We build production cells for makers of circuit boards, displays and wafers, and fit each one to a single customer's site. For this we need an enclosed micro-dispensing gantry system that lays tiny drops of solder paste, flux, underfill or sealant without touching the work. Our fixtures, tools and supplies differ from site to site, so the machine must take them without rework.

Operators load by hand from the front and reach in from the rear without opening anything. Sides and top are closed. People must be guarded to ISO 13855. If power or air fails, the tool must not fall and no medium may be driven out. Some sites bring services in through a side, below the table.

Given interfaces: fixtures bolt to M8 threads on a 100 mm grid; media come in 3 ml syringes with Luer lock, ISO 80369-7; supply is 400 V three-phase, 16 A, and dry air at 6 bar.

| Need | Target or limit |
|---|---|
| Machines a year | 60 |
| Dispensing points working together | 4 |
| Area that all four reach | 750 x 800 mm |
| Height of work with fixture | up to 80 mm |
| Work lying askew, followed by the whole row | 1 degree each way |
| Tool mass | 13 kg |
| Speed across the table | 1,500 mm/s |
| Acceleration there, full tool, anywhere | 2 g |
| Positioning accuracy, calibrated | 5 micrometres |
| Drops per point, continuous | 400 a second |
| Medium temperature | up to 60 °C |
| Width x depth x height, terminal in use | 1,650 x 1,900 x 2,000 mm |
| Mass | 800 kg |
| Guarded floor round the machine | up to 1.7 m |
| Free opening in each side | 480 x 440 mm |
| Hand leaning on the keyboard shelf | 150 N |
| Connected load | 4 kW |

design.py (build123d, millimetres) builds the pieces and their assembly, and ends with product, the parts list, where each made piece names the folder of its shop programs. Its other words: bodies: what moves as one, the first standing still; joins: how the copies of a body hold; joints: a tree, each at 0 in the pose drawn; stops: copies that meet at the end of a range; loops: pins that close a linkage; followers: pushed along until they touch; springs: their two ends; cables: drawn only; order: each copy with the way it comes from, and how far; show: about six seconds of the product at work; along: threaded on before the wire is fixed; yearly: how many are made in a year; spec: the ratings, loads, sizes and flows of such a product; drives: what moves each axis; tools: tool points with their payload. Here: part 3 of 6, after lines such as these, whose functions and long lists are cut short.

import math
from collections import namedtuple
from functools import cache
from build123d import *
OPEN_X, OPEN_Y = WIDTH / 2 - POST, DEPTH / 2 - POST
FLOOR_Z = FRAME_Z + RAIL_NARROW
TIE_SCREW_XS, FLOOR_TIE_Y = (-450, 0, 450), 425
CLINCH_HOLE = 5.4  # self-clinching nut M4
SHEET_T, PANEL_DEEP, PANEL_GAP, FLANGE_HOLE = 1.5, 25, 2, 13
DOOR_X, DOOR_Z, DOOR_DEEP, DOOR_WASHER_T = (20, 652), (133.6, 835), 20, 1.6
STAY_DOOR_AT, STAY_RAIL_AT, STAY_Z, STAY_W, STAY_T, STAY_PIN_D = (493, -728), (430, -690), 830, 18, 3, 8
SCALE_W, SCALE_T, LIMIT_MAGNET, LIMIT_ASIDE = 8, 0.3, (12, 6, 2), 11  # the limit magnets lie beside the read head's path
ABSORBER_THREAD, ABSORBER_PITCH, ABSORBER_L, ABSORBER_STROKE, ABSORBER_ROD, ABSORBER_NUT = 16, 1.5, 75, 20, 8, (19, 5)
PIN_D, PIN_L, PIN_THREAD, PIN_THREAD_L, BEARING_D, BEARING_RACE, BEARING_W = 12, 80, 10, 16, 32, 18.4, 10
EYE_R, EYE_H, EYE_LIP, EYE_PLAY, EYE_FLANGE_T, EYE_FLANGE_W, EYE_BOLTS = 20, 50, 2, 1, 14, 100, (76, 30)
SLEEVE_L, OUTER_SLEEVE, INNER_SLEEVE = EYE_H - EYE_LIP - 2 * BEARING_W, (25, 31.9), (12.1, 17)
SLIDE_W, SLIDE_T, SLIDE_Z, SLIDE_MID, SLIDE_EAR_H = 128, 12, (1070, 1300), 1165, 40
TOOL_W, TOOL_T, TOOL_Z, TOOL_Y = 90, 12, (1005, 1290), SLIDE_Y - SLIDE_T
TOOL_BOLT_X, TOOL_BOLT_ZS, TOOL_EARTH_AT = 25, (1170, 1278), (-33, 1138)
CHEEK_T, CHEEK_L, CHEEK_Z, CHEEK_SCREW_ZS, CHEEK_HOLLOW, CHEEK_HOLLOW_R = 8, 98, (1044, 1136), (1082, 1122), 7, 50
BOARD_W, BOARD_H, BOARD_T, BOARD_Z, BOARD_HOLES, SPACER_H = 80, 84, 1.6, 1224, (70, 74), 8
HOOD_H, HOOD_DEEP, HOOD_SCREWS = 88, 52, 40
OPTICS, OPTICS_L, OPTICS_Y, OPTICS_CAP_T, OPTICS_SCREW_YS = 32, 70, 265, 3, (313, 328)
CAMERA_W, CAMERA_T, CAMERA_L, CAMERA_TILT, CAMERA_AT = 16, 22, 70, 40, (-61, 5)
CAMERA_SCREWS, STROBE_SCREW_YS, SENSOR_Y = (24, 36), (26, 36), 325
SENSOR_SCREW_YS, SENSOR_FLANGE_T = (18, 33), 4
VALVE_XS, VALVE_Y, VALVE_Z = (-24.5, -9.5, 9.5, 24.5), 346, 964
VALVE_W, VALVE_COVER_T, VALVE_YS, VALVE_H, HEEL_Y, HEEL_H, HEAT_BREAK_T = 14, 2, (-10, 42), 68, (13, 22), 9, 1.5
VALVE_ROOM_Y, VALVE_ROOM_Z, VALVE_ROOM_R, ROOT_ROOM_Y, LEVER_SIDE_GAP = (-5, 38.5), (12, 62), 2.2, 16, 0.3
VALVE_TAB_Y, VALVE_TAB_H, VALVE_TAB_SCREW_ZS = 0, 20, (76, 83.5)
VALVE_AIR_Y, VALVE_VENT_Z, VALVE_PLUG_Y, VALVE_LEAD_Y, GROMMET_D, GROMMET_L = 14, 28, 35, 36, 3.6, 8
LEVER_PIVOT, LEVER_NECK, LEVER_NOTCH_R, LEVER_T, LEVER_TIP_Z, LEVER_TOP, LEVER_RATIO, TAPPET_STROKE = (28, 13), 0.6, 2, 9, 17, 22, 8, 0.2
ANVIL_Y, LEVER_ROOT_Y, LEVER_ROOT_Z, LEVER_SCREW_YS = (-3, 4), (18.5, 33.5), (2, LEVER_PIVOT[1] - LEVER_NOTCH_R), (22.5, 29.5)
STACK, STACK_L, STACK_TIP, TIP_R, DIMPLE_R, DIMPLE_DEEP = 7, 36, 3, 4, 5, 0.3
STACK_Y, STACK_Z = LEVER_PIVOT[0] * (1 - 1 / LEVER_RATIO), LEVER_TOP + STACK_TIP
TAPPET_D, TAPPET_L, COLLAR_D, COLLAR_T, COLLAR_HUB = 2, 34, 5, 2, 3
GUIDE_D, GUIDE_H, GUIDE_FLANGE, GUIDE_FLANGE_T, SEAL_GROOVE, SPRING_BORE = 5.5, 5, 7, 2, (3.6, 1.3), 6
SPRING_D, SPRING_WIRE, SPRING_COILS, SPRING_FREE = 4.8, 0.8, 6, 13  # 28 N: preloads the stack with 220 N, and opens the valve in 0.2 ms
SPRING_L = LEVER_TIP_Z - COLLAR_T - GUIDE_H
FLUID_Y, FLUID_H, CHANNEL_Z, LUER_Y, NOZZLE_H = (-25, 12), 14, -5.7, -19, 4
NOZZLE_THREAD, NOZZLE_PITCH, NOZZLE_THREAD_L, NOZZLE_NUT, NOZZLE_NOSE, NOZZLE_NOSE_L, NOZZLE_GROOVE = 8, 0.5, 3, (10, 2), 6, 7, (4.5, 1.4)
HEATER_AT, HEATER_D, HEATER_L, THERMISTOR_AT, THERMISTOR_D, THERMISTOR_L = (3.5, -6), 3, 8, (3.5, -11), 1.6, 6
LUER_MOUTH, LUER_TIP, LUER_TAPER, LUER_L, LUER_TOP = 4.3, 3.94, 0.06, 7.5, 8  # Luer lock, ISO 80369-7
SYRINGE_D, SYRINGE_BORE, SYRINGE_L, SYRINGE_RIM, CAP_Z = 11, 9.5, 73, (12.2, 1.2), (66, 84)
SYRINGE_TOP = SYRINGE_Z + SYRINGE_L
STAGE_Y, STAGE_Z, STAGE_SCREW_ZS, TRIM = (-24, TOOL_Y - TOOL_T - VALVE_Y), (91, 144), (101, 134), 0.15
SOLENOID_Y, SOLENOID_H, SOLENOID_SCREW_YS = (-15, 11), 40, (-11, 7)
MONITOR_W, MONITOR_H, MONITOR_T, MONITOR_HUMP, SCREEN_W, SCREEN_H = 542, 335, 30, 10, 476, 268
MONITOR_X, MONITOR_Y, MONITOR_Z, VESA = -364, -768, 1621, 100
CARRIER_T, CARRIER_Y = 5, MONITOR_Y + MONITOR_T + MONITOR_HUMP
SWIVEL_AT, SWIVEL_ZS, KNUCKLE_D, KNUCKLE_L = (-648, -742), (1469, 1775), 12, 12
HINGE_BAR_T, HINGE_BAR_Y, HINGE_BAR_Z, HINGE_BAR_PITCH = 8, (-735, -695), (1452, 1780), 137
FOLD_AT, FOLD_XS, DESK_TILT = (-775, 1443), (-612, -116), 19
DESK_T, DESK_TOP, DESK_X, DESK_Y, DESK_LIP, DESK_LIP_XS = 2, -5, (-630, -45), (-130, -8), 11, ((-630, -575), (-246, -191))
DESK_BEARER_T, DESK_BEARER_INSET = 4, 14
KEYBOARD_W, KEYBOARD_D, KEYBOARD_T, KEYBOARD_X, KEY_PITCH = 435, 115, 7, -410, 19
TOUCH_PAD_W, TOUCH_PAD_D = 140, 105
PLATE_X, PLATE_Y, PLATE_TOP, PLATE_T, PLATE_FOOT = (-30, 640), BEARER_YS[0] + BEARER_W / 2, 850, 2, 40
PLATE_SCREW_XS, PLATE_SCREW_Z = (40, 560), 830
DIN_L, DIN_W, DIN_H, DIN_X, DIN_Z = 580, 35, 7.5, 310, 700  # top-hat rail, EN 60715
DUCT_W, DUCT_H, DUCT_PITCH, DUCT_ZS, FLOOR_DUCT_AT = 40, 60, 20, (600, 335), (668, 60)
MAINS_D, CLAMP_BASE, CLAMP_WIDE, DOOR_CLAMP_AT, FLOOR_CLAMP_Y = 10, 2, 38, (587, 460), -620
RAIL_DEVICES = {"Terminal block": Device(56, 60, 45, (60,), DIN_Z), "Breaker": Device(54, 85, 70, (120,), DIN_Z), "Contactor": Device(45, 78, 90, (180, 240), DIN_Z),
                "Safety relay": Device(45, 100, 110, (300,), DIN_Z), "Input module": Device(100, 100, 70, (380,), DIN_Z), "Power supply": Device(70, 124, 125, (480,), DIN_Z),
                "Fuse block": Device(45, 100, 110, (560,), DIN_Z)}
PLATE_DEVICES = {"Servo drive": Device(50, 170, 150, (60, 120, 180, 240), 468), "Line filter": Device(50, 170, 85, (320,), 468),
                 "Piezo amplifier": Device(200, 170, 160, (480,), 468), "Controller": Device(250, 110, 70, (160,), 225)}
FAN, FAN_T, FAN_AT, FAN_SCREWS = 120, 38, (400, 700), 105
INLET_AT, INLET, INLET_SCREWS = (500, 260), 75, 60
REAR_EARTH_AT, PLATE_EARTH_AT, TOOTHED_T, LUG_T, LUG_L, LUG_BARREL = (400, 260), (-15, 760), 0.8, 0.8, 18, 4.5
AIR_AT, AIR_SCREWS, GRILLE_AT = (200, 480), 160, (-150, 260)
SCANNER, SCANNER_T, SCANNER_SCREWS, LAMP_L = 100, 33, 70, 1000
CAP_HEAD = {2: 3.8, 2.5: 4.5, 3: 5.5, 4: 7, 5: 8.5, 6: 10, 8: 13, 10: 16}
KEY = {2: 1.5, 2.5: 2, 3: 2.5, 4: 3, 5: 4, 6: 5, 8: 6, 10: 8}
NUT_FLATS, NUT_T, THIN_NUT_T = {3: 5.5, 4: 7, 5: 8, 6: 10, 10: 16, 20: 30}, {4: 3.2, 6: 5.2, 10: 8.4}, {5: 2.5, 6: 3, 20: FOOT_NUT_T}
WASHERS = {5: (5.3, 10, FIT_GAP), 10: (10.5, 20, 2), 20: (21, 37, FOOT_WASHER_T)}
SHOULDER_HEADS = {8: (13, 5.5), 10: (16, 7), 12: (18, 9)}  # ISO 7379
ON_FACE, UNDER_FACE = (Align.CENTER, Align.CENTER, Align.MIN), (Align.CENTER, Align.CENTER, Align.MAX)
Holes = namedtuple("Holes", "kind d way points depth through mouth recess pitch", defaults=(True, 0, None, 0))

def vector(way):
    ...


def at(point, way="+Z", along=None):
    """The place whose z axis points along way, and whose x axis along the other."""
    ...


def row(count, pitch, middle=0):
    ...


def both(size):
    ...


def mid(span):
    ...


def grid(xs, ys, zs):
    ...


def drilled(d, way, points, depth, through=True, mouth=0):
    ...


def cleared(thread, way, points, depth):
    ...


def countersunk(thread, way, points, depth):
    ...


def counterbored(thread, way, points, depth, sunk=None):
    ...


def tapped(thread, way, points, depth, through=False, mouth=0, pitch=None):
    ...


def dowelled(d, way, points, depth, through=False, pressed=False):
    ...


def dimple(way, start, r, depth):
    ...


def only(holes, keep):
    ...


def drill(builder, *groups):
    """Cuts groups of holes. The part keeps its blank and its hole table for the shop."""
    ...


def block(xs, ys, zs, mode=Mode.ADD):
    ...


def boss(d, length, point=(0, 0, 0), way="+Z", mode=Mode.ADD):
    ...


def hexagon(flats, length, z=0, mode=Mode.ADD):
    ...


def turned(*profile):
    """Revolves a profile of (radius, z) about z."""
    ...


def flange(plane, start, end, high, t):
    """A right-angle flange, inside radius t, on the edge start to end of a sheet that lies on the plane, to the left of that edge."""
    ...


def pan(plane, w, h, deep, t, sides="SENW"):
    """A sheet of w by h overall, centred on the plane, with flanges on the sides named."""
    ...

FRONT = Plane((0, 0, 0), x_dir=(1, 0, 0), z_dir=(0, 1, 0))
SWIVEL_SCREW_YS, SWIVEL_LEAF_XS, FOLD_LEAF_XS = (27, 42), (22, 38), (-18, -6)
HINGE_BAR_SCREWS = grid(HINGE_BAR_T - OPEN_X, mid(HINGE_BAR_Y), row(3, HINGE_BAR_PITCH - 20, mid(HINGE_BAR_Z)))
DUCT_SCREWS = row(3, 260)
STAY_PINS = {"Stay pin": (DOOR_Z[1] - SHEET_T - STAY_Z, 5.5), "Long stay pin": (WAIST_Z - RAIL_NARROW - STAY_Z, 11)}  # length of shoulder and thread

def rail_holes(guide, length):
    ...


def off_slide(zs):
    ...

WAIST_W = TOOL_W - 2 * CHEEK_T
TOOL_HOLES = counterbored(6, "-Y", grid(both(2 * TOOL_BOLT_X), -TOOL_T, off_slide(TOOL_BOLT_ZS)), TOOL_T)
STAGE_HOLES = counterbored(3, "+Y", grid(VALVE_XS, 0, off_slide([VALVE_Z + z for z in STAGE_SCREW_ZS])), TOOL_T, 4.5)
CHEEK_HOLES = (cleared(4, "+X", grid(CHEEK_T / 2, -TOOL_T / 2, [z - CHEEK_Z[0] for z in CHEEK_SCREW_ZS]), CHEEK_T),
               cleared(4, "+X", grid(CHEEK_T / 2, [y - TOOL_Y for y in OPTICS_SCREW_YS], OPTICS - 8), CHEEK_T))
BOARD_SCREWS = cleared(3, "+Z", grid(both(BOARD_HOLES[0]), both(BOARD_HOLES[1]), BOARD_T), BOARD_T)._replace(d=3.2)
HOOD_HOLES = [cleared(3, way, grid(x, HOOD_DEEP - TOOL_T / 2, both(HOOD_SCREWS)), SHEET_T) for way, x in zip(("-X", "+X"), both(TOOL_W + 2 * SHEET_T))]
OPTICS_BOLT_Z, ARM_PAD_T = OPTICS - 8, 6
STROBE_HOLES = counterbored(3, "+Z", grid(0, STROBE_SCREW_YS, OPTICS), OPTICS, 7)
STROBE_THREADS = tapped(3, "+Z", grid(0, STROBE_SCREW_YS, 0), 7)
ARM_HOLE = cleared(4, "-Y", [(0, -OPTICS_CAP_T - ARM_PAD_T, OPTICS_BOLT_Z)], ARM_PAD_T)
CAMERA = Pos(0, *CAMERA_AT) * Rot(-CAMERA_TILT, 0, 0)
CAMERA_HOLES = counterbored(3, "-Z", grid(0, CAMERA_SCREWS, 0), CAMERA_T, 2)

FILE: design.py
SENSOR_HOLES = cleared(3, "-Z", grid(0, SENSOR_SCREW_YS, -SENSOR_FLANGE_T), SENSOR_FLANGE_T)
TOOL_EARTH = tapped(4, "-Y", [(TOOL_EARTH_AT[0], -TOOL_T, TOOL_EARTH_AT[1] - SLIDE_MID)], 7)


def on_camera(y, z):
    """A point of the tilted camera, in the optics holder's y and z."""
    return tuple((CAMERA * Pos(0, y, z)).position)[1:]

def make_tool_plate():
    with BuildPart() as plate:
        (bottom, top), (low, high) = off_slide(TOOL_Z), off_slide(CHEEK_Z)
        with BuildSketch(Plane.XZ):
            with Locations((0, mid((bottom, top)))):
                RectangleRounded(TOOL_W, top - bottom, 3)
            with Locations(*[(x, mid((low, high))) for x in both(TOOL_W)]):
                RectangleRounded(2 * CHEEK_T, high - low + 14, 6.5, mode=Mode.SUBTRACT)
        extrude(amount=TOOL_T)
        board, sides = BOARD_Z - SLIDE_MID, tuple(zip(("-X", "+X"), (-1, 1)))
        drill(plate, TOOL_HOLES, STAGE_HOLES, TOOL_EARTH, dowelled(6, "-Y", grid(0, -TOOL_T, off_slide(TOOL_BOLT_ZS)), TOOL_T, True),
              tapped(3, "-Y", grid(both(BOARD_HOLES[0]), -TOOL_T, row(2, BOARD_HOLES[1], board)), 7.5),
              *[tapped(4, way, grid(side * WAIST_W / 2, -TOOL_T / 2, off_slide(CHEEK_SCREW_ZS)), 10) for way, side in sides],
              *[tapped(3, way, grid(side * TOOL_W / 2, -TOOL_T / 2, row(2, HOOD_SCREWS, board)), 8) for way, side in sides])
    return plate.part


def make_cheek():
    with BuildPart() as cheek:
        high = CHEEK_Z[1] - CHEEK_Z[0]
        with BuildSketch(Plane.YZ):
            with Locations((-CHEEK_L / 2, high / 2)):
                RectangleRounded(CHEEK_L, high, 3)
            with Locations((CHEEK_HOLLOW - CHEEK_HOLLOW_R - CHEEK_L, mid((OPTICS, high)))):
                Circle(CHEEK_HOLLOW_R, mode=Mode.SUBTRACT)
        extrude(amount=CHEEK_T / 2, both=True)
        drill(cheek, *CHEEK_HOLES, tapped(3, "-Z", [(0, SENSOR_Y - TOOL_Y + y, 0) for y in SENSOR_SCREW_YS], 8))
    return cheek.part


def make_head_board():
    with BuildPart() as board:
        with BuildSketch():
            RectangleRounded(BOARD_W, BOARD_H, 2)
        extrude(amount=BOARD_T)
        drill(board, BOARD_SCREWS)
    return board.part


def make_spacer():
    with BuildPart() as spacer:
        hexagon(NUT_FLATS[3], SPACER_H)
        boss(3, 6, way="-Z")
        boss(3, 6, (0, 0, SPACER_H), "-Z", Mode.SUBTRACT)
    return spacer.part


def make_board_hood():
    with BuildPart() as hood:
        pan(FRONT, TOOL_W + 2 * SHEET_T, HOOD_H, HOOD_DEEP, SHEET_T, "EW")
        drill(hood, *HOOD_HOLES)
    return hood.part


def make_optics_holder():
    with BuildPart() as holder:
        with BuildSketch():
            Rectangle(OPTICS, OPTICS_L, align=(Align.CENTER, Align.MIN))
        extrude(amount=OPTICS)
        drill(holder, STROBE_HOLES, tapped(4, "-Y", [(0, 0, OPTICS_BOLT_Z)], 13),
              *[tapped(4, way, grid(x, [y - OPTICS_Y for y in OPTICS_SCREW_YS], OPTICS_BOLT_Z), 14) for way, x in zip(("-X", "+X"), both(OPTICS))])
    return holder.part


def make_optics_cap():
    with BuildPart() as cap:
        with BuildSketch(Plane.XZ):
            with Locations((0, OPTICS / 2)):
                RectangleRounded(OPTICS, OPTICS, 1)
        extrude(amount=OPTICS_CAP_T)
        drill(cap, cleared(4, "+Y", [(0, 0, OPTICS_BOLT_Z)], OPTICS_CAP_T))
    return cap.part


def make_camera_arm():
    with BuildPart() as arm:
        back, front, under = -OPTICS_CAP_T, -OPTICS_CAP_T - ARM_PAD_T, OPTICS_BOLT_Z - 6
        toe, heel = on_camera(CAMERA_SCREWS[0] - 6, CAMERA_T), on_camera(CAMERA_SCREWS[1] + 14, CAMERA_T)
        with BuildSketch(Plane.YZ) as side:
            Polygon(heel, (back, heel[1]), (back, OPTICS - 2), (front, OPTICS - 2), (front, under), (toe[0] + 6, under), toe, align=None)
            fillet(side.vertices().filter_by(lambda v: abs(v.X - front) < 0.1 and abs(v.Y - under) < 0.1), 2.2)
        extrude(amount=CAMERA_W / 2, both=True)
        down = (0, -math.sin(math.radians(CAMERA_TILT)), -math.cos(math.radians(CAMERA_TILT)))
        drill(arm, ARM_HOLE, tapped(3, down, [(0, *on_camera(y, CAMERA_T)) for y in CAMERA_SCREWS], 6))
    return arm.part


def make_camera():
    with BuildPart() as camera:
        block(both(CAMERA_W), (0, CAMERA_L), (0, CAMERA_T))
        chamfer(camera.edges().filter_by(Axis.Y), 1)
        boss(12, 4, (0, CAMERA_L, CAMERA_T / 2), "+Y")  # lens
        boss(10, 6, (0, 0, CAMERA_T / 2), "-Y")  # socket
        drill(camera, CAMERA_HOLES)
    return camera.part


def make_strobe():
    with BuildPart() as strobe:
        block(both(24), (20, OPTICS_L - 4), (-28, 0))
        block(both(20), (20, OPTICS_L - 18), (-38, -28))
        drill(strobe, STROBE_THREADS)
    return strobe.part


def make_prism():
    with BuildPart() as prism:
        with BuildSketch(Plane.YZ):
            Polygon((20, -32), (4, -46), (4, -62), (12, -62), (34, -38), (20, -38), align=None)
        extrude(amount=9, both=True)
        for z in (-50, -58):  # heads of the mirror's setting screws
            boss(4.5, 2, (0, 4, z), "-Y")
    return prism.part


def make_height_sensor():
    with BuildPart() as sensor:
        tip = VALVE_Z - FLUID_H - NOZZLE_H + 2 - CHEEK_Z[0]
        block(both(8), (0, SENSOR_SCREW_YS[1] + 5), (-SENSOR_FLANGE_T, 0))
        block(both(8), both(20), (tip + 38, 0))
        block((-4.5, 8.5), both(20), (tip + 16, tip + 38))
        block((-4, 8), both(14), (tip + 3, tip + 16))
        boss(5, 3, (2, 0, tip))
        drill(sensor, SENSOR_HOLES)
    return sensor.part


# ---------------------------------------------------------------- jet valve

VALVE_SPLIT, VALVE_SEAT = VALVE_W / 2 - VALVE_COVER_T, -LEVER_T / 2
VALVE_MID, VALVE_LID, TAB_TOP = -VALVE_COVER_T / 2, VALVE_H - VALVE_ROOM_Z[1], VALVE_H + VALVE_TAB_H
COVER_SCREWS = ((-5, 64.5), (7, 64.5), (10, 7), (28, -4))
VALVE_COVER_HOLES = countersunk(2, "+X", [(VALVE_W / 2, y, z) for y, z in COVER_SCREWS], VALVE_COVER_T)
FLUID_HOLES = cleared(2.5, "-Z", grid(-4, both(14), -FLUID_H), FLUID_H)._replace(recess=(5, 4))
LEVER_HOLES = counterbored(2.5, "+X", grid(LEVER_T / 2, LEVER_SCREW_YS, mid(LEVER_ROOT_Z)), LEVER_T, 3.4)
VALVE_TAB_HOLES = counterbored(3, "-Y", grid(VALVE_MID, VALVE_YS[0], VALVE_TAB_SCREW_ZS), VALVE_TAB_Y - VALVE_YS[0], 4)
STAGE_THREADS = (tapped(3, "+Y", grid(0, STAGE_Y[1], STAGE_SCREW_ZS), 6), tapped(3, "+Z", grid(0, SOLENOID_SCREW_YS, STAGE_Z[1]), 7))
SOLENOID_HOLES = cleared(3, "+Z", grid(0, SOLENOID_SCREW_YS, SOLENOID_H), SOLENOID_H)
STEM_Y, STEM_W, STEM_TOP, LUG_Z = (-9, 9), 10, 125, VALVE_H + 3.5
PLATFORM_THREADS = tapped(3, "-Y", grid(VALVE_MID, VALVE_TAB_Y, VALVE_TAB_SCREW_ZS), STEM_Y[1] - VALVE_TAB_Y, True)
TAPPET_TIP, STACK_SCREW_L, LUER_STUD, PLUG_H, BARB_H = LEVER_TIP_Z - TAPPET_L, 12, (5, 3.5), 12, 7
LEAD_PORT = drilled(GROMMET_D, "-Z", [(0, VALVE_LEAD_Y, -HEEL_H)], HEEL_H + LEVER_ROOT_Z[0] + VALVE_ROOM_R)
FEED_PORT, COOLING_PORT, VALVE_PLUG_AT = (3, SOLENOID_Y[1], SOLENOID_H - 12), (-2, VALVE_AIR_Y, VALVE_H), (VALVE_MID, VALVE_PLUG_Y, VALVE_H)


def valve_outline(x):
    front, back = VALVE_YS
    with BuildSketch(Plane.YZ.offset(x)) as outline:
        Polygon((front, HEAT_BREAK_T), (HEEL_Y[0], HEAT_BREAK_T), (HEEL_Y[1], -HEEL_H), (back, -HEEL_H), (back, VALVE_H), (front, VALVE_H), align=None)
        fillet(outline.vertices().filter_by(lambda v: abs(v.X - HEEL_Y[0]) < 0.1), 3.5)
    return outline.sketch


def make_valve_body():
    """Of a steel that grows little with heat, and cooled by air that passes the stack."""
    with BuildPart() as body:
        (front, back), (floor, lid) = VALVE_ROOM_Y, VALVE_ROOM_Z
        extrude(valve_outline(-VALVE_W / 2), amount=VALVE_W - VALVE_COVER_T)
        block((-VALVE_W / 2, VALVE_SPLIT), (VALVE_YS[0], VALVE_TAB_Y), (VALVE_H, TAB_TOP))
        fillet(body.edges().filter_by(Axis.X).filter_by(lambda e: math.dist(tuple(e.center())[1:], (VALVE_TAB_Y, VALVE_H)) < 0.1), 3.2)
        with BuildSketch(Plane.YZ.offset(VALVE_SEAT)) as room:
            Polygon((front, floor), (ROOT_ROOM_Y, floor), (ROOT_ROOM_Y, LEVER_ROOT_Z[0]), (back, LEVER_ROOT_Z[0]), (back, lid), (front, lid), align=None)
            fillet(room.vertices().filter_by(lambda v: math.dist((v.X, v.Y), (ROOT_ROOM_Y, floor)) > 0.1), VALVE_ROOM_R)
        extrude(amount=VALVE_W, mode=Mode.SUBTRACT)
        with BuildSketch(Plane.YZ.offset(VALVE_SEAT)):  # only the lever's root touches the wall
            with Locations((mid(VALVE_ROOM_Y), mid(VALVE_ROOM_Z))):
                RectangleRounded(back - front, lid - floor, VALVE_ROOM_R)
        extrude(amount=-LEVER_SIDE_GAP, mode=Mode.SUBTRACT)
        drill(body, tapped(2, "+X", [(VALVE_SPLIT, y, z) for y, z in COVER_SCREWS], 5), VALVE_TAB_HOLES, LEAD_PORT,
              tapped(2.5, "-X", [(-VALVE_W / 2, y, z) for _, y, z in LEVER_HOLES.points], VALVE_W / 2 + VALVE_SEAT, True),
              drilled(SPRING_BORE, "-Z", [(0, 0, HEAT_BREAK_T)], floor - HEAT_BREAK_T + 0.5), tapped(2.5, "-Z", [(x, y, HEAT_BREAK_T) for x, y, _ in FLUID_HOLES.points], 6),
              tapped(6, "+Z", [(0, STACK_Y, VALVE_H)], VALVE_LID, True), tapped(6, "+Z", [VALVE_PLUG_AT], VALVE_LID + VALVE_ROOM_R, True), tapped(3, "+Z", [COOLING_PORT], VALVE_LID, True),
              drilled(3, "+Y", [(0, VALVE_YS[1], VALVE_VENT_Z)], VALVE_YS[1] - back))
    return body.part


def make_valve_cover():
    with BuildPart() as cover:
        extrude(valve_outline(VALVE_SPLIT), amount=VALVE_COVER_T)
        drill(cover, VALVE_COVER_HOLES)
    return cover.part


def make_heat_break():
    """Keeps the fluid block's heat from the body, and holds the tappet's guide down."""
    with BuildPart() as plate:
        with BuildSketch():
            with Locations((0, mid((VALVE_YS[0], FLUID_Y[1] - 1)))):
                RectangleRounded(VALVE_W, FLUID_Y[1] - 1 - VALVE_YS[0], 1)
        extrude(amount=HEAT_BREAK_T)
        drill(plate, drilled(GUIDE_D + 0.1, "+Z", [(0, 0, HEAT_BREAK_T)], HEAT_BREAK_T), cleared(2.5, "+Z", [(x, y, HEAT_BREAK_T) for x, y, _ in FLUID_HOLES.points], HEAT_BREAK_T))
    return plate.part


def make_valve_plug():
    """Socket and plug as they sit together."""
    with BuildPart() as plug:
        boss(6, VALVE_LID - 1, way="-Z")
        hexagon(7, 2)
        boss(6.4, PLUG_H)
    return plug.part


def make_air_barb():
    with BuildPart() as barb:
        turned((0, -3), (1.5, -3), (1.5, 0), (1.1, 0), (1.1, BARB_H - 2.5), (1.4, BARB_H - 2.5), (1, BARB_H), (0, BARB_H))
        hexagon(4.5, 2)
        Cylinder(0.75, 2 * BARB_H, mode=Mode.SUBTRACT)
    return barb.part


def make_lead_grommet():
    with BuildPart() as grommet:
        r, bore, deep = GROMMET_D / 2 + 0.1, GROMMET_D / 2 - 0.5, GROMMET_L
        turned((bore, -deep), (r, -deep), (r, 0), (r + 0.8, 0), (r + 0.8, 1), (bore, 1))
    return grommet.part


def make_lever(stock=0):
    """Multiplies the stack's stroke eightfold, and shuts the valve. It turns on a neck that bends, so nothing rubs or has play. Its anvil is milled with stock, and ground."""
    with BuildPart() as lever:
        (y, z), tip, r = LEVER_PIVOT, LEVER_TIP_Z, LEVER_NOTCH_R
        notches = row(2, LEVER_NECK + 2 * r, y)
        with BuildSketch(Plane.YZ):
            Polygon(*[(end, tip - stock) for end in ANVIL_Y], (LEVER_ROOT_Y[0], z + r), (y + 3, z + r), (y + 3, LEVER_TOP), (STACK_Y - 5, LEVER_TOP), (ANVIL_Y[0], tip + 2.5), align=None)
            with Locations((mid(LEVER_ROOT_Y), mid(LEVER_ROOT_Z))):
                Rectangle(LEVER_ROOT_Y[1] - LEVER_ROOT_Y[0], LEVER_ROOT_Z[1] - LEVER_ROOT_Z[0])
            with Locations(LEVER_PIVOT):
                Rectangle(notches[1] - notches[0], 2 * r)
            with Locations(*[(middle, z) for middle in notches]):
                Circle(r, mode=Mode.SUBTRACT)
        extrude(amount=LEVER_T / 2, both=True)
        drill(lever, LEVER_HOLES, dimple("+Z", (0, STACK_Y, LEVER_TOP), DIMPLE_R, DIMPLE_DEEP))
    return lever.part


def make_piezo_stack():
    with BuildPart() as stack:
        Box(STACK, STACK, STACK_L, align=ON_FACE)
    return stack.part


def make_piezo_tip():
    """A ball end, which rolls in the lever's dimple."""
    with BuildPart() as tip:
        with Locations((0, 0, TIP_R - STACK_TIP - DIMPLE_DEEP)):
            Sphere(TIP_R)
        Cylinder(STACK / 2, STACK, align=UNDER_FACE, mode=Mode.INTERSECT)
    return tip.part


def make_tappet():
    with BuildPart() as tappet:
        Cylinder(TAPPET_D / 2, TAPPET_L, align=ON_FACE)
        chamfer(tappet.edges().sort_by(Axis.Z)[0], 0.4)
    return tappet.part


COLLAR_PROFILE = [(COLLAR_HUB / 2, -COLLAR_T - 3), (COLLAR_HUB / 2, -COLLAR_T), (COLLAR_D / 2, -COLLAR_T), (COLLAR_D / 2, 0)]
GUIDE_PROFILE = [(GUIDE_D / 2 - 0.315, GUIDE_H), (GUIDE_D / 2 - 0.015, GUIDE_H - 0.3), (GUIDE_D / 2 - 0.015, 0), (GUIDE_FLANGE / 2 - 0.03, 0), (GUIDE_FLANGE / 2 - 0.03, -GUIDE_FLANGE_T)]
COLLAR_BORE = GUIDE_BORE = TAPPET_D + 0.03


def make_tappet_collar():
    with BuildPart() as collar:
        turned((COLLAR_BORE / 2, COLLAR_PROFILE[0][1]), *COLLAR_PROFILE, (COLLAR_BORE / 2, 0))
    return collar.part


def make_tappet_guide():
    with BuildPart() as guide:
        turned((GUIDE_BORE / 2, GUIDE_H), *GUIDE_PROFILE, (GUIDE_BORE / 2, -GUIDE_FLANGE_T))
    return guide.part


def make_valve_spring():
    with BuildPart() as spring:
        boss(SPRING_D, SPRING_L)
        boss(SPRING_D - 2 * SPRING_WIRE, SPRING_L, mode=Mode.SUBTRACT)
    return spring.part


def make_o_ring(bore, cord=1):
    with BuildPart() as ring:
        Torus((bore + cord) / 2, cord / 2)
    return ring.part


def make_fluid_block():
    with BuildPart() as fluid:
        with BuildSketch():
            with Locations((0, mid(FLUID_Y))):
                RectangleRounded(VALVE_W, FLUID_Y[1] - FLUID_Y[0], 1)
        extrude(amount=-FLUID_H)
        axis = [(0, 0, 0)]
        drill(fluid, Holes("drill", TAPPET_D + 0.2, "+Z", axis, 6, False, recess=(GUIDE_FLANGE, GUIDE_FLANGE_T)),
              Holes("drill", TAPPET_D + 0.2, "+Z", axis, 6, False, recess=(SEAL_GROOVE[0], GUIDE_FLANGE_T + SEAL_GROOVE[1])),
              Holes("drill", TAPPET_D + 0.2, "-Z", [(0, 0, -FLUID_H)], FLUID_H - 5, False, recess=(NOZZLE_NOSE, NOZZLE_NOSE_L + 0.5)),
              tapped(NOZZLE_THREAD, "-Z", [(0, 0, -FLUID_H)], NOZZLE_THREAD_L, pitch=NOZZLE_PITCH), tapped(LUER_STUD[0], "+Z", [(0, LUER_Y, 0)], LUER_STUD[1] + 0.5), FLUID_HOLES,
              drilled(2.5, "-Y", [(0, FLUID_Y[0], CHANNEL_Z)], -FLUID_Y[0] - 0.5, False), tapped(3, "-Y", [(0, FLUID_Y[0], CHANNEL_Z)], 4),
              *[drilled(d + 0.1, "+Y", [(x, FLUID_Y[1], z)], length, False) for (x, z), d, length in ((HEATER_AT, HEATER_D, HEATER_L), (THERMISTOR_AT, THERMISTOR_D, THERMISTOR_L))])
    return fluid.part


NOZZLE_SEAL_Z, NOZZLE_THREAD_Z = NOZZLE_NOSE_L - 0.5 - NOZZLE_GROOVE[1] / 2, (-NOZZLE_NUT[1], NOZZLE_THREAD_L - 0.3)


def make_nozzle():
    """z from the fluid block's underside. Its nose seals in a bore, so it can stand at any depth."""
    with BuildPart() as nozzle:
        seat, r, nose, root = TAPPET_TIP - TAPPET_STROKE + FLUID_H, NOZZLE_THREAD / 2, NOZZLE_NOSE / 2 - 0.03, NOZZLE_GROOVE[0] / 2
        (start, end), (low, high) = NOZZLE_THREAD_Z, row(2, NOZZLE_GROOVE[1], NOZZLE_SEAL_Z)
        turned((0, -NOZZLE_H), (0.8, -NOZZLE_H), (2.2, start - 1.4), (2.2, start), (r, start), (r, end), (nose, end), (nose, low), (root, low), (root, high), (nose, high),
               (nose, NOZZLE_NOSE_L), (0, NOZZLE_NOSE_L))
        hexagon(5.5, 1.4, start - 1.4)
        boss(TAPPET_D + 0.6, NOZZLE_NOSE_L - seat, (0, 0, seat), mode=Mode.SUBTRACT)
        boss(0.3, NOZZLE_H, way="-Z", mode=Mode.SUBTRACT)
    return nozzle.part


def make_cartridge(d, length):
    with BuildPart() as cartridge:
        boss(d, length, way="-Y")
    return cartridge.part


def make_luer_socket():
    with BuildPart() as socket:
        mouth, floor, (thread, length) = LUER_MOUTH / 2, (LUER_MOUTH - LUER_TAPER * LUER_L) / 2, LUER_STUD
        hexagon(8, 2.5)
        turned((0, -length), (thread / 2, -length), (thread / 2, 0), (3.25, 0), (3.25, LUER_TOP - 1), (3.9, LUER_TOP - 1), (3.9, LUER_TOP), (0, LUER_TOP))
        with Locations((0, 0, LUER_TOP)):
            Cone(floor, mouth, LUER_L, align=UNDER_FACE, mode=Mode.SUBTRACT)
        boss(2, LUER_TOP + length, (0, 0, -length), mode=Mode.SUBTRACT)
    return socket.part


def make_syringe():
    """z from its tip. The thread in its collar, which draws the taper tight, is left out"""
    with BuildPart() as syringe:
        r, bore, tip, (rim, rim_t) = SYRINGE_D / 2, SYRINGE_BORE / 2, LUER_TIP / 2, SYRINGE_RIM
        turned((1, 0), (tip, 0), (tip + LUER_TAPER * LUER_L / 2, LUER_L), (4, LUER_L), (4, 2.1), (5, 2.1), (5, LUER_L + 1), (r, LUER_L + 3), (r, SYRINGE_L - rim_t), (rim / 2, SYRINGE_L - rim_t),
               (rim / 2, SYRINGE_L), (bore, SYRINGE_L), (bore, LUER_L + 4), (1, LUER_L + 1))
    return syringe.part


def make_syringe_cap():
    """Catches under the syringe's rim, and hangs only on its hose: the two lift out of the Luer socket together."""
    with BuildPart() as cap:
        (bottom, top), (rim, rim_t), catch = CAP_Z, SYRINGE_RIM, SYRINGE_D / 2 + 0.1
        with BuildSketch(Plane.XY.offset(bottom)):
            RectangleRounded(VALVE_W, VALVE_W, 2)
        extrude(amount=top - bottom)
        with BuildSketch(Plane.XZ) as groove:
            Polygon((SYRINGE_BORE / 2, bottom), (rim / 2 + 0.1, bottom), (catch, bottom + 3), (catch, SYRINGE_TOP - rim_t), (rim / 2 + 0.1, SYRINGE_TOP - rim_t), (rim / 2 + 0.1, SYRINGE_TOP),
                    (SYRINGE_BORE / 2, SYRINGE_TOP), align=None)
        revolve(groove.sketch, Axis.Z, mode=Mode.SUBTRACT)
        boss(2, top - bottom, (0, 0, bottom), mode=Mode.SUBTRACT)
        boss(3, 6, (0, 0, top), "-Z", Mode.SUBTRACT)  # push-in socket for the hose
    return cap.part


def make_trim_stage():
    with BuildPart() as stage:
        high = STAGE_Z[1] - STAGE_Z[0]
        block(both(VALVE_W), STAGE_Y, STAGE_Z)
        chamfer(stage.edges().filter_by(Axis.Z).group_by(Axis.Y)[0], 1.5)
        block(both(STEM_W), (STEM_Y[0] - TRIM, STEM_Y[1] + TRIM), (STAGE_Z[0], STEM_TOP), Mode.SUBTRACT)
        block(both(VALVE_W), (STAGE_Y[0], STAGE_Y[0] + 1), (STAGE_Z[0] + 0.6 * high, STAGE_Z[1]), Mode.SUBTRACT)
        for z in row(2, 14, STAGE_Z[0] + 0.3 * high):  # the front cover's screws
            boss(3.4, 1, (0, STAGE_Y[0], z), "+Y", Mode.SUBTRACT)
            boss(3, 0.8, (0, STAGE_Y[0] + 1, z), "-Y")
        drill(stage, *STAGE_THREADS, drilled(4.5, "+Z", [(0, LUER_Y, STAGE_Z[1]), (*COOLING_PORT[:2], STAGE_Z[1])], high), drilled(7, "+Z", [(*VALVE_PLUG_AT[:2], STAGE_Z[1])], high))
    return stage.part


def make_trim_platform():
    with BuildPart() as platform:
        block(both(STEM_W - 0.1), STEM_Y, (TAB_TOP, STEM_TOP - 0.05))
        block(both(VALVE_W), (VALVE_TAB_Y, STEM_Y[1]), (LUG_Z, STAGE_Z[0] - 0.5))
        drill(platform, PLATFORM_THREADS)
    return platform.part


def make_feed_solenoid():
    with BuildPart() as solenoid:
        block(both(VALVE_W - 1), SOLENOID_Y, (0, SOLENOID_H))
        chamfer(solenoid.edges().filter_by(Axis.Z), 1)
        for port, way in ((FEED_PORT, "-Y"), ((0, 0, SOLENOID_H), "-Z")):  # push-in sockets, inlet and outlet
            boss(3, 2, port, way, Mode.SUBTRACT)
        drill(solenoid, SOLENOID_HOLES)
    return solenoid.part


# ---------------------------------------------------------------- monitor and keyboard
# The desk and its hinges lie about the folding axis; the carrier about the monitor's middle.

MONITOR_THREADS = tapped(4, "+Y", grid(both(VESA), MONITOR_T + MONITOR_HUMP, both(VESA)), 9)  # VESA MIS-D 100
LEAF_T, FOLD_LEAF_T = 5, 10
SWIVEL_FACE = HINGE_BAR_T - OPEN_X - SWIVEL_AT[0]
SWIVEL_HOLES = cleared(4, "+X", grid(SWIVEL_FACE + LEAF_T, SWIVEL_SCREW_YS, -KNUCKLE_L / 2), LEAF_T)
HINGE_BAR_HOLES = cleared(5, "+X", [(HINGE_BAR_T, y, z) for _, y, z in HINGE_BAR_SCREWS], HINGE_BAR_T)
SWIVEL_THREADS = tapped(4, "+Y", grid(SWIVEL_LEAF_XS, CARRIER_Y - SWIVEL_AT[1], KNUCKLE_L / 2), 7, True)
FOLD_THREADS = tapped(4, "+Y", grid(FOLD_LEAF_XS, CARRIER_Y - FOLD_AT[0], 0), 9)
DESK_SCREW_YS = (-20, -34)
DESK_UNDER = DESK_TOP - DESK_T - DESK_BEARER_T
DESK_THREADS = tapped(3, "+Z", grid(KNUCKLE_L / 2, DESK_SCREW_YS, DESK_UNDER), FOLD_LEAF_T, True)
DESK_HOLES = countersunk(3, "+Z", grid([x + KNUCKLE_L / 2 - MONITOR_X for x in FOLD_XS], DESK_SCREW_YS, DESK_TOP), DESK_T)
CARRIER_HOLES = cleared(4, "+Y", grid(both(VESA), CARRIER_T, both(VESA))
                        + grid([SWIVEL_AT[0] + x - MONITOR_X for x in SWIVEL_LEAF_XS], CARRIER_T, [z + KNUCKLE_L / 2 - MONITOR_Z for z in SWIVEL_ZS])
                        + grid([x + dx - MONITOR_X for x in FOLD_XS for dx in FOLD_LEAF_XS], CARRIER_T, FOLD_AT[1] - MONITOR_Z), CARRIER_T)


def make_monitor():
    with BuildPart() as monitor:
        with BuildSketch(FRONT):
            RectangleRounded(MONITOR_W, MONITOR_H, 12)
        extrude(amount=MONITOR_T)
        fillet(monitor.edges().group_by(Axis.Y)[0], 2)
        with BuildSketch(FRONT.offset(MONITOR_T)):
            RectangleRounded(MONITOR_W - 140, MONITOR_H - 90, 12)
        extrude(amount=MONITOR_HUMP)
        block(both(SCREEN_W + 3), (0, 2), both(SCREEN_H + 3), Mode.SUBTRACT)
        block((0, 130), (4, 20), (MONITOR_H / 2, MONITOR_H / 2 + 3))  # camera pod
        block((45, 125), (3, 14), (-MONITOR_H / 2 - 3, -MONITOR_H / 2))  # key strip
        drill(monitor, MONITOR_THREADS)
    return monitor.part


def make_screen():
    with BuildPart() as screen:
        block(both(SCREEN_W), (0.3, 2), both(SCREEN_H))
    return screen.part


def make_monitor_carrier():
    with BuildPart() as carrier:
        left, right = SWIVEL_AT[0] + 10 - MONITOR_X, FOLD_XS[1] + 6 - MONITOR_X
        low, high, arm, bar = FOLD_AT[1] - 8 - MONITOR_Z, SWIVEL_ZS[1] + 15 - MONITOR_Z, VESA / 2 + 15, 45
        with BuildSketch(Plane.XZ) as outline:
            Polygon((left, low), (right, low), (right, low + bar), (arm, -arm), (arm, arm), (left + bar, high), (left, high), align=None)
            Polygon((left + bar, low + bar), (-arm, low + bar), (-arm, arm - 10), (left + bar, high - bar - 10), align=None, mode=Mode.SUBTRACT)
            fillet(outline.vertices(), 5)
        extrude(amount=-CARRIER_T)
        drill(carrier, CARRIER_HOLES)
    return carrier.part


def make_hinge_bar():
    """Keeps the monitor's two hinges in line on the post. x from the post."""
    with BuildPart() as bar:
        block((0, HINGE_BAR_T), HINGE_BAR_Y, HINGE_BAR_Z)
        drill(bar, HINGE_BAR_HOLES, tapped(4, "+X", grid(HINGE_BAR_T, [SWIVEL_AT[1] + y for y in SWIVEL_SCREW_YS], [z - KNUCKLE_L / 2 for z in SWIVEL_ZS]), HINGE_BAR_T, True),
              drilled(3, "-Y", grid(HINGE_BAR_T / 2, HINGE_BAR_Y[0], row(3, HINGE_BAR_PITCH, mid(HINGE_BAR_Z))), 6, False))
    return bar.part


def make_swivel_leaf():
    with BuildPart() as leaf:
        boss(KNUCKLE_D, KNUCKLE_L, way="-Z")
        boss(5, KNUCKLE_L)
        block((SWIVEL_FACE, SWIVEL_FACE + LEAF_T), (0, SWIVEL_SCREW_YS[1] + 5), (-KNUCKLE_L, 0))
        drill(leaf, SWIVEL_HOLES)
    return leaf.part


def make_swivel_knuckle():
    with BuildPart() as knuckle:
        back = CARRIER_Y - SWIVEL_AT[1]
        boss(KNUCKLE_D, KNUCKLE_L)
        block((2, 8), (0, back), (0, KNUCKLE_L))
        block((2, SWIVEL_LEAF_XS[1] + 8), (back - SWIVEL_THREADS.depth, back), (0, KNUCKLE_L))
        boss(5, KNUCKLE_L, mode=Mode.SUBTRACT)
        drill(knuckle, SWIVEL_THREADS)
    return knuckle.part


def make_fold_leaf():
    with BuildPart() as leaf:
        back = CARRIER_Y - FOLD_AT[0]
        boss(KNUCKLE_D, KNUCKLE_L, way="-X")
        boss(5, KNUCKLE_L, way="+X")
        block((-KNUCKLE_L, 0), (0, back), both(10))
        block((-2 * KNUCKLE_L, 0), (back - 14, back), both(10))
        drill(leaf, FOLD_THREADS)
    return leaf.part


def make_fold_knuckle():
    with BuildPart() as knuckle:
        back = FOLD_LEAF_T - KNUCKLE_D / 2
        boss(KNUCKLE_D, KNUCKLE_L, way="+X")
        block((0, KNUCKLE_L), (-KNUCKLE_D / 2, back), (DESK_UNDER - FOLD_LEAF_T, 0))
        block((0, KNUCKLE_L), (DESK_SCREW_YS[1] - 7, back), (DESK_UNDER - FOLD_LEAF_T, DESK_UNDER))
        boss(5, KNUCKLE_L, way="+X", mode=Mode.SUBTRACT)
        drill(knuckle, DESK_THREADS)
    return knuckle.part


def make_desk():
    with BuildPart() as desk:
        (left, right), (front, back) = [x - MONITOR_X for x in DESK_X], DESK_Y
        under = Plane.XY.offset(DESK_TOP - DESK_T)
        lips = [[x - MONITOR_X for x in span] for span in DESK_LIP_XS]
        with BuildSketch(under) as outline:
            Polygon((left, front), (lips[0][1], front), (lips[0][1], front + 8), (lips[1][0], front + 8), (lips[1][0], front), (lips[1][1], front), (lips[1][1], front + 5),
                    (lips[1][1] + 3, front + 5), (lips[1][1] + 3, front - 2 * DESK_T), (right, front - 2 * DESK_T), (right, back - 18), (FOLD_XS[1] + 20 - MONITOR_X, back - 18),
                    (FOLD_XS[1] + 20 - MONITOR_X, back), (left, back), align=None)
            fillet(outline.vertices().group_by(Axis.X)[-1], 3)
        extrude(amount=DESK_T)
        for start, end in lips:
            flange(under, (start, front), (end, front), DESK_LIP, DESK_T)
        drill(desk, DESK_HOLES)
    return desk.part


def make_desk_bearer():
    """Lies under the thin desk, and carries a leaning hand to the hinges"""
    with BuildPart() as bearer:
        with BuildSketch(Plane.XY.offset(DESK_UNDER)):
            with Locations((mid(FOLD_XS) + KNUCKLE_L / 2 - MONITOR_X, DESK_Y[1])):
                RectangleRounded(FOLD_XS[1] - FOLD_XS[0] + 2 * KNUCKLE_L, DESK_Y[1] - DESK_Y[0] - DESK_BEARER_INSET, 4, align=(Align.CENTER, Align.MAX))
        extrude(amount=DESK_BEARER_T)
        drill(bearer, cleared(3, "-Z", [(x, y, DESK_UNDER) for x, y, _ in DESK_HOLES.points], DESK_BEARER_T))
    return bearer.part


def make_keyboard():
    with BuildPart() as keyboard:
        with BuildSketch():
            RectangleRounded(KEYBOARD_W, KEYBOARD_D, 4)
        extrude(amount=KEYBOARD_T)
        rows = ([1] * 14 + [0.5], [1] * 13 + [1.5], [1.5] + [1] * 13, [1.75] + [1] * 11 + [1.75], [2.25] + [1] * 10 + [2.25], [1.5, 1.25, 1.5, 6, 1.5, 1.25, 1.5])
        pitch, left = KEY_PITCH - 0.5, 5 - KEYBOARD_W / 2
        keys = [(sum(widths[:k]) + w / 2, line, w) for line, widths in enumerate(rows) for k, w in enumerate(widths)]
        keys += [(15.5 + k, line, 1) for k in range(3) for line in (0, 1, 2, 5)] + [(16.5, 4, 1)] + [(18.9 + k, line, 1) for k in range(4) for line in range(6)]
        for width in sorted({w for _, _, w in keys}):
            with Locations(*[(left + u * KEY_PITCH, (2.5 - line) * pitch, KEYBOARD_T) for u, line, w in keys if w == width]):
                Box(width * KEY_PITCH - 2, pitch - 2, 1.5, align=ON_FACE)
    return keyboard.part


def make_touch_pad():
    with BuildPart() as pad:
        with BuildSketch():
            RectangleRounded(TOUCH_PAD_W, TOUCH_PAD_D, 3)
        extrude(amount=4)
    return pad.part


# ---------------------------------------------------------------- controls and services
# Their backs lie at y = 0.

DIN_HOLES = cleared(4, "-Y", grid(DUCT_SCREWS, -1, 0), 1)
DUCT_HOLES = cleared(4, "-Y", grid(DUCT_SCREWS, -2, 0), 2)
TAB_T, TAB_H = 3, 14
PLATE_MID = (mid(PLATE_X), mid((FLOOR_Z + SHEET_T, PLATE_TOP)))


def on_plate(xs, zs, y=0):
    return [(x - PLATE_MID[0], y, z - PLATE_MID[1]) for x, _, z in grid(xs, 0, zs)]


def device_holes(device):
    return cleared(4, "-Y", grid(both(device.w - 40) if device.w > 100 else 0, -TAB_T, both(device.h + TAB_H)), TAB_T)


PLATE_TOP_HOLES = cleared(5, "+Y", on_plate(PLATE_SCREW_XS, PLATE_SCREW_Z, PLATE_T), PLATE_T)
PLATE_FOOT_HOLES = cleared(5, "+Z", on_plate(TIE_SCREW_XS[1:], FLOOR_Z + SHEET_T + PLATE_T, -FLOOR_TIE_Y - PLATE_Y), PLATE_T)
PLATE_EARTH_HOLE = cleared(4, "+Y", on_plate(*PLATE_EARTH_AT, PLATE_T), PLATE_T)

PLATE_NUTS = drilled(CLINCH_HOLE, "+Y", on_plate([DIN_X + x for x in DUCT_SCREWS], (DIN_Z, *DUCT_ZS), PLATE_T)
                     + [p for d in PLATE_DEVICES.values() for x in d.xs for dx, _, dz in device_holes(d).points for p in on_plate(x + dx, d.z + dz, PLATE_T)], PLATE_T)
FAN_THREADS = tapped(4, "-Y", grid(both(FAN_SCREWS), 0, both(FAN_SCREWS)), 10)
INLET_THREADS = tapped(4, "+Y", grid(both(INLET_SCREWS), 0, both(INLET_SCREWS)), 9, True)
AIR_THREADS = tapped(5, "-Y", grid(both(AIR_SCREWS), 0, 40), 10)
SCANNER_HOLES = counterbored(5, "-Y", grid(both(SCANNER_SCREWS), -SCANNER_T, 0), SCANNER_T, 13)
LAMP_THREADS = tapped(5, "+Y", grid(TIE_SCREW_XS, 0, 0), 10)


def make_mounting_plate():
    with BuildPart() as plate:
        pan(FRONT, PLATE_X[1] - PLATE_X[0], PLATE_TOP - FLOOR_Z - SHEET_T, PLATE_FOOT, PLATE_T, "N")
        drill(plate, PLATE_NUTS, PLATE_TOP_HOLES, PLATE_FOOT_HOLES, PLATE_EARTH_HOLE)
    return plate.part


def make_top_hat_rail():
    with BuildPart() as rail:
        block(both(DIN_L), (-DIN_H, 0), both(27))
        block(both(DIN_L), (-DIN_H, 1 - DIN_H), both(DIN_W))
        block(both(DIN_L), (-DIN_H, -1), both(25), Mode.SUBTRACT)
        drill(rail, DIN_HOLES)
    return rail.part


def make_wiring_duct():
    with BuildPart() as duct:
        block(both(DIN_L + DUCT_PITCH), (-DUCT_H, 0), both(DUCT_W))
        block(both(DIN_L + DUCT_PITCH), (-DUCT_H, -2), both(DUCT_W - 4), Mode.SUBTRACT)
        with Locations(*grid(row(DIN_L // DUCT_PITCH + 1, DUCT_PITCH), -DUCT_H / 2 - 6, 0)):
            Box(10, DUCT_H, DUCT_W, mode=Mode.SUBTRACT)
        drill(duct, DUCT_HOLES)
    return duct.part


def make_rail_device(name):
    with BuildPart() as unit:
        w, h, deep = RAIL_DEVICES[name][:3]
        block(both(w), (-0.65 * deep, 0), both(h))
        block(both(w), (-deep, 0), both(0.55 * h))
        with Locations(*grid(row(int(w / 9), 8), -0.65 * deep, both(0.8 * h))):
            Cylinder(2.5, 8, rotation=(90, 0, 0), mode=Mode.SUBTRACT)  # terminal screws
        for way in (1, -1):
            block(both(20), (0, 4), (way * (DIN_W / 2 + 0.1), way * (DIN_W / 2 + 1.3)))  # sprung rail catches
            block(both(20), (1.05, 4), (way * (DIN_W / 2 - 0.5), way * (DIN_W / 2 + 1.3)))
    return unit.part


def make_plate_device(name):
    with BuildPart() as unit:
        device = PLATE_DEVICES[name]
        w, h, deep = device[:3]
        block(both(w), (-deep, 0), both(h))
        block(both(w), (-TAB_T, 0), both(h + 2 * TAB_H))
        with Locations(*grid(row(int(w / 45), 42), -deep, row(3, h / 4))):
            Box(14, 16, h / 6)  # keyed sockets
        with Locations(*grid(both(w), row(int(deep / 20), 12, -deep / 2), 0)):
            Box(4, 5, 0.7 * h, mode=Mode.SUBTRACT)  # vents
        drill(unit, device_holes(device))
    return unit.part


def make_cable_clamp(wide=CLAMP_WIDE):
    """A strap on a self-adhesive base; the cables run along y."""
    with BuildPart() as clamp:
        block(both(wide + 10), both(25), (0, CLAMP_BASE))
        block(both(wide + 3), both(8), (0, CLAMP_BASE + MAINS_D + 1.5))
        block(both(wide), both(8), (CLAMP_BASE, CLAMP_BASE + MAINS_D), Mode.SUBTRACT)
    return clamp.part


def make_earth_lug():
    with BuildPart() as lug:
        with BuildSketch():
            Circle(4)
            Rectangle(LUG_L / 2, LUG_BARREL - 1, align=(Align.MIN, Align.CENTER))
            Circle(2.15, mode=Mode.SUBTRACT)
        extrude(amount=LUG_T)
        boss(LUG_BARREL, LUG_L - 8, (8, 0, LUG_BARREL / 2 - LUG_T / 2), "+X")
    return lug.part


def make_fan():
    with BuildPart() as fan:
        with BuildSketch(FRONT):
            RectangleRounded(FAN, FAN, 6)
            Circle(FAN / 2 - 3, mode=Mode.SUBTRACT)
            Circle(22)
            with PolarLocations(FAN / 4 + 5, 7):
                Rectangle(FAN / 2 - 14, 5)
        extrude(amount=FAN_T)
        drill(fan, FAN_THREADS)
    return fan.part


def make_mains_inlet():
    with BuildPart() as inlet:
        with BuildSketch(FRONT):
            RectangleRounded(INLET, INLET, 5)
        extrude(amount=-INLET_THREADS.depth)
        boss(58, 45, way="-Y")
        boss(52, 35, (0, -45, 0), "+Y", Mode.SUBTRACT)
        boss(43, 25, way="+Y")
        with Locations(FRONT.offset(-10)), PolarLocations(13, 5):
            Cylinder(2.5, 28, align=UNDER_FACE)
        drill(inlet, INLET_THREADS)
    return inlet.part


def make_air_unit():
    with BuildPart() as unit:
        block(both(AIR_SCREWS + 30), (0, 50), (-20, 52))
        for x, length in zip(row(4, 48), (70, 45, 70, 100)):  # feed regulator, dump valve, balancer regulator, filter
            boss(40, length, (x, 28, -20), "-Z")
        boss(14, 22, (AIR_SCREWS / 2, 0, 0), "-Y")  # inlet nipple
        drill(unit, AIR_THREADS)
    return unit.part


def make_scanner():
    with BuildPart() as scanner:
        with BuildSketch(FRONT):
            with Locations((0, SCANNER / 2 - 12)):
                RectangleRounded(SCANNER, SCANNER, 10)
        extrude(amount=-SCANNER_T)
        with Locations(Pos(0, 2 - SCANNER_T, -50) * Rot(90, 0, 0)):
            Cone(32, 26, 20, align=ON_FACE)
        drill(scanner, SCANNER_HOLES)
    return scanner.part


def make_lamp():
    with BuildPart() as lamp:
        block(both(LAMP_L), (-20, 0), both(16))
        fillet(lamp.edges().filter_by(Axis.X).group_by(Axis.Y)[0], 5)
        drill(lamp, LAMP_THREADS)
    return lamp.part


# ---------------------------------------------------------------- standard parts

@cache
def make_standard(name):
    """A screw, nut, pin or washer by its catalogue name; a screw's shank points to -z."""
    standard, size = name.split()[:2]
    d, length = (*map(float, size.lstrip("M").split("x")), 0)[:2]
    with BuildPart() as part:
        r, tip = d / 2, min(0.12 * d, 0.6)
        shank = [(0, -length), (r - tip, -length), (r, tip - length)]
        if standard == "ISO4762":
            turned(*shank, (r, 0), (CAP_HEAD[d] / 2, 0), (CAP_HEAD[d] / 2, 0.9 * d), (0.45 * CAP_HEAD[d], d), (0, d))
            hexagon(KEY[d], 0.55 * d, 0.45 * d, Mode.SUBTRACT)
        elif standard == "ISO7380":
            turned(*shank, (r, 0), (0.95 * d, 0), (0.95 * d, 0.08 * d), (0.8 * d, 0.3 * d), (0.4 * d, 0.55 * d), (0, 0.55 * d))
            hexagon(0.62 * d, 0.35 * d, 0.2 * d, Mode.SUBTRACT)
        elif standard == "ISO10642":
            turned(*shank, (r, -0.62 * d), (1.12 * d, 0), (0, 0))
            hexagon(0.62 * d, -0.44 * d, mode=Mode.SUBTRACT)
        elif standard == "ISO4026":
            turned(*shank, (r, 0), (0, 0))
            hexagon(d / 2, -0.39 * length, mode=Mode.SUBTRACT)
        elif standard == "ISO2338":
            turned((0, 0), (r - tip, 0), (r, tip), (r, length - tip), (r - tip, length), (0, length))
        elif standard in ("ISO4032", "ISO4035"):
            hexagon(NUT_FLATS[d], (NUT_T if standard == "ISO4032" else THIN_NUT_T)[d])
            boss(d, d, mode=Mode.SUBTRACT)
        elif standard == "ISO7089":
            bore, outside, t = WASHERS[d]
            turned((bore / 2, 0), (outside / 2, 0), (outside / 2, t), (bore / 2, t))
        elif standard == "CLINCH":
            turned((r, -0.9), (CLINCH_HOLE / 2, -0.9), (CLINCH_HOLE / 2, 0), (3.95, 0), (3.95, 2), (r, 2))
        elif standard == "NYLON":
            turned((r + 0.2, 0), (d, 0), (d, DOOR_WASHER_T), (r + 0.2, DOOR_WASHER_T))
        elif standard == "STANDOFF":
            turned((r, 0), (2.1, 0), (2.1, length), (r, length))
        elif standard == "RIVET":
            turned((0, 0.6 * d), (0.55 * d, 0.45 * d), (0.875 * d, 0), (r, 0), (r, -length), (0.875 * d, -length), (0.55 * d, -length - 0.45 * d), (0, -length - 0.6 * d))
    return part.part


def make_ring(bore, outside, wide):
    with BuildPart() as ring:
        turned((bore / 2, 0), (outside / 2, 0), (outside / 2, wide), (bore / 2, wide))
    return ring.part


def make_shoulder_screw(d, length, thread, thread_l):
    """Its shoulder points to -z, and is ground 0.02 under size."""
    with BuildPart() as screw:
        r, head, high = d / 2 - 0.01, SHOULDER_HEADS[d][0] / 2, SHOULDER_HEADS[d][1]
        turned((0, -length - thread_l), (thread / 2, -length - thread_l), (thread / 2, -length), (r, -length), (r, 0), (head, 0), (head, high - 0.5), (head - 0.5, high), (0, high))
        hexagon(d / 2, high / 2, high / 2, Mode.SUBTRACT)
    return screw.part


def make_stay_pin(name):
    shoulder, thread = STAY_PINS[name]
    return make_shoulder_screw(STAY_PIN_D, shoulder, 5, thread)


def make_diamond_pin(d, length, relieved, under=0):
    """The second pin of a pair: relieved along x, it takes up the error in their distance."""
    with BuildPart() as pin:
        add(make_standard(f"ISO2338 {d}x{length}"))
        with BuildSketch(Plane.XY.offset(length)):
            Circle(d)
            Polygon((0.35 * d, 0), (0, 0.8 * d), (-0.35 * d, 0), (0, -0.8 * d), align=None, mode=Mode.SUBTRACT)
        extrude(amount=-relieved, mode=Mode.SUBTRACT)
        if under:
            with BuildSketch(Plane.XY.offset(length)):
                Circle(d)
                Circle((d - under) / 2, mode=Mode.SUBTRACT)
            extrude(amount=-relieved, mode=Mode.SUBTRACT)
    return pin.part


def make_weld_stud():
    with BuildPart() as stud:
        boss(6, 10)
        boss(7.5, 0.8)
    return stud.part


# ---------------------------------------------------------------- where the copies stand, and how they go together

AT, BODIES, JOINS = {}, {"frame": []}, []
STANDARDS = {"Cap screw": "ISO4762", "Button screw": "ISO7380", "Countersunk screw": "ISO10642", "Set screw": "ISO4026", "Dowel": "ISO2338",
             "Nut": "ISO4032", "Lock nut": "ISO4035", "Washer": "ISO7089", "Thrust washer": "NYLON", "Standoff": "STANDOFF", "Rivet": "RIVET", "Clinch nut": "CLINCH"}
TURNED, UPSIDE_DOWN = Rot(0, 0, 180), Rot(0, 180, 0)
SIDES = {"right": 1, "left": -1}


def catalogue(name):
    kind, size = name.rsplit(" ", 1)
    return f"{STANDARDS[kind]} {size}"


def xyz(point):
    return [round(v, 4) + 0 for v in point]


def point(place, *local):
    return xyz((place * Pos(*local)).position)


def direction(place, way):
    return xyz((place * Pos(vector(way))).position - place.position)


def sided(side, x, y, z):
    """A place on the right as it is, or its like on the left, turned round."""
    return Pos(side * x, y, z) * (TURNED if side < 0 else Location())


class Bench:
    """Pieces that are put together as a group. A piece comes from a way along its own axes."""

    def __init__(self, name, body="frame"):
        self.name, self.body, self.steps = name, body, []

    def copy(self, piece, place, body=None):
        AT.setdefault(piece, []).append(place)
        name = f"{piece}-{len(AT[piece])}"
        BODIES.setdefault(body or self.body, []).append(name)
        return name

    def step(self, copies, way, travel):
        self.steps.append({"put": copies, "from": way, "travel": travel})

    def put(self, piece, place, way="+Z", travel=100, body=None, **joins):
        name = self.copy(piece, place, body)
        self.step([name], direction(place, way), travel)
        JOINS.extend([name, other, how] for how, others in joins.items() for other in (others if isinstance(others, list) else [others]))
        return name

    def unit(self, parts, place, way, travel):
        """The parts of one bought unit, each a piece, its place on the unit and its body."""
        names = [self.copy(piece, place * offset, body) for piece, offset, body in parts]
        self.step(names, direction(place, way), travel)
        return names

    def screw(self, screw, place, *groups, body=None, travel=0, then=(), **more):
        """Screws in groups of holes. Where room is tight, then gives their further way out."""
        for holes in groups:
            sunk = holes.recess[1] if holes.recess else 0
            names = [self.copy(screw, place * at(p, holes.way) * Pos(0, 0, -sunk), body) for p in holes.points]
            out = vector(holes.way) * (travel or float(screw.split("x")[-1]) + sunk + 2)
            self.steps.append({"put": names, "path": [direction(place, move) for move in (out, *then)], **more})

    def insert(self, piece, owner, holes, how):
        """Nuts or bushes that are set in a group of their owner's holes."""
        name, k = owner.rsplit("-", 1)
        place = AT[name][int(k) - 1]
        names = [self.copy(piece, place * at(p, holes.way)) for p in holes.points]
        self.step(names, direction(place, holes.way), 15)
        JOINS.extend([name, owner, how] for name in names)

    def take(self, other, *path):
        self.steps += [{"group": other.name, "steps": other.steps}, {"put": [f"@{other.name}"], "path": [list(move) for move in path]}]


def flipped(holes):
    """Through holes, entered from their far side."""
    way = vector(holes.way)
    return holes._replace(way=tuple(-way), points=[tuple(Vector(p) - way * holes.depth) for p in holes.points])


def fit_guide(bench, axis, guide, length, place, runners, aside, body):
    """A rail, pressed against its datum edge, with its blocks, which are pushed aside for the screws that they cover."""
    _, *blocks = bench.unit([(f"{axis} rail", Location(), None)] + [(f"{axis} block", Pos(x), body) for x in runners], place, "+Z", 60)
    holes, free = rail_holes(guide, length), lambda x, y, z: all(abs(x - runner) > guide.block_l / 2 + 4 for runner in runners)
    bench.screw("Cap screw M3x10", place, only(holes, free))
    bench.screw("Cap screw M3x10", place, only(holes, lambda *p: not free(*p)), aside={name: direction(place, (aside, 0, 0)) for name in blocks})


def fit_scale(bench, axis, owner, place, span, aside):
    """place is the read head's, which goes through span along x. A limit magnet lies beside each end of its way."""
    bench.put(f"{axis} scale", place * Pos(mid(span)), travel=20, glue=owner)
    for end in span:
        bench.put("Limit magnet", place * Pos(end, aside * LIMIT_ASIDE), travel=20, glue=owner)


def fit_absorber(bench, face, nut):
    """Screwed in from behind, and locked by a nut that lies so far behind its face."""
    bench.put("Shock absorber", face, "-Z", ABSORBER_L + ABSORBER_STROKE)
    bench.put("Absorber nut", face * Pos(0, 0, -nut - ABSORBER_NUT[1]), "-Z", ABSORBER_L)


def fit_pins(bench, size, place, holes, sunk, *owners):
    """Pairs of pins: a round one, and a diamond one that is relieved along the line between them."""
    for first, second in zip(holes.points[::2], holes.points[1::2]):
        line = tuple(Vector(second) - Vector(first))
        for kind, p, owner in (("Dowel", first, owners[0]), ("Diamond pin", second, owners[-1])):
            bench.put(f"{kind} {size}", place * at(p, holes.way, line) * Pos(0, 0, -sunk), travel=30, press=owner)


def fit_bearings(bench, place, pin_body):
    """A matched pair of bearings and two sleeves of one length, from below against an eye's lip. The inner rings go with the bolt."""
    under, travel = place * Pos(0, 0, -EYE_H / 2), EYE_H + 15

    def press_in(z):
        outer, _ = bench.unit([("Bearing outer ring", Location(), None), ("Bearing inner ring", Location(), pin_body)], under * Pos(0, 0, z), "-Z", travel)
        JOINS.append([outer, bench.steps[0]["put"][0], "press"])

    press_in(BEARING_W + SLEEVE_L)
    bench.put("Outer sleeve", under * Pos(0, 0, BEARING_W), "-Z", travel)
    bench.put("Inner sleeve", under * Pos(0, 0, BEARING_W), "-Z", travel, pin_body)
    press_in(0)
    bench.put("Pivot spacer", under * Pos(0, 0, EYE_H - EYE_LIP), "+Z", 20, pin_body)
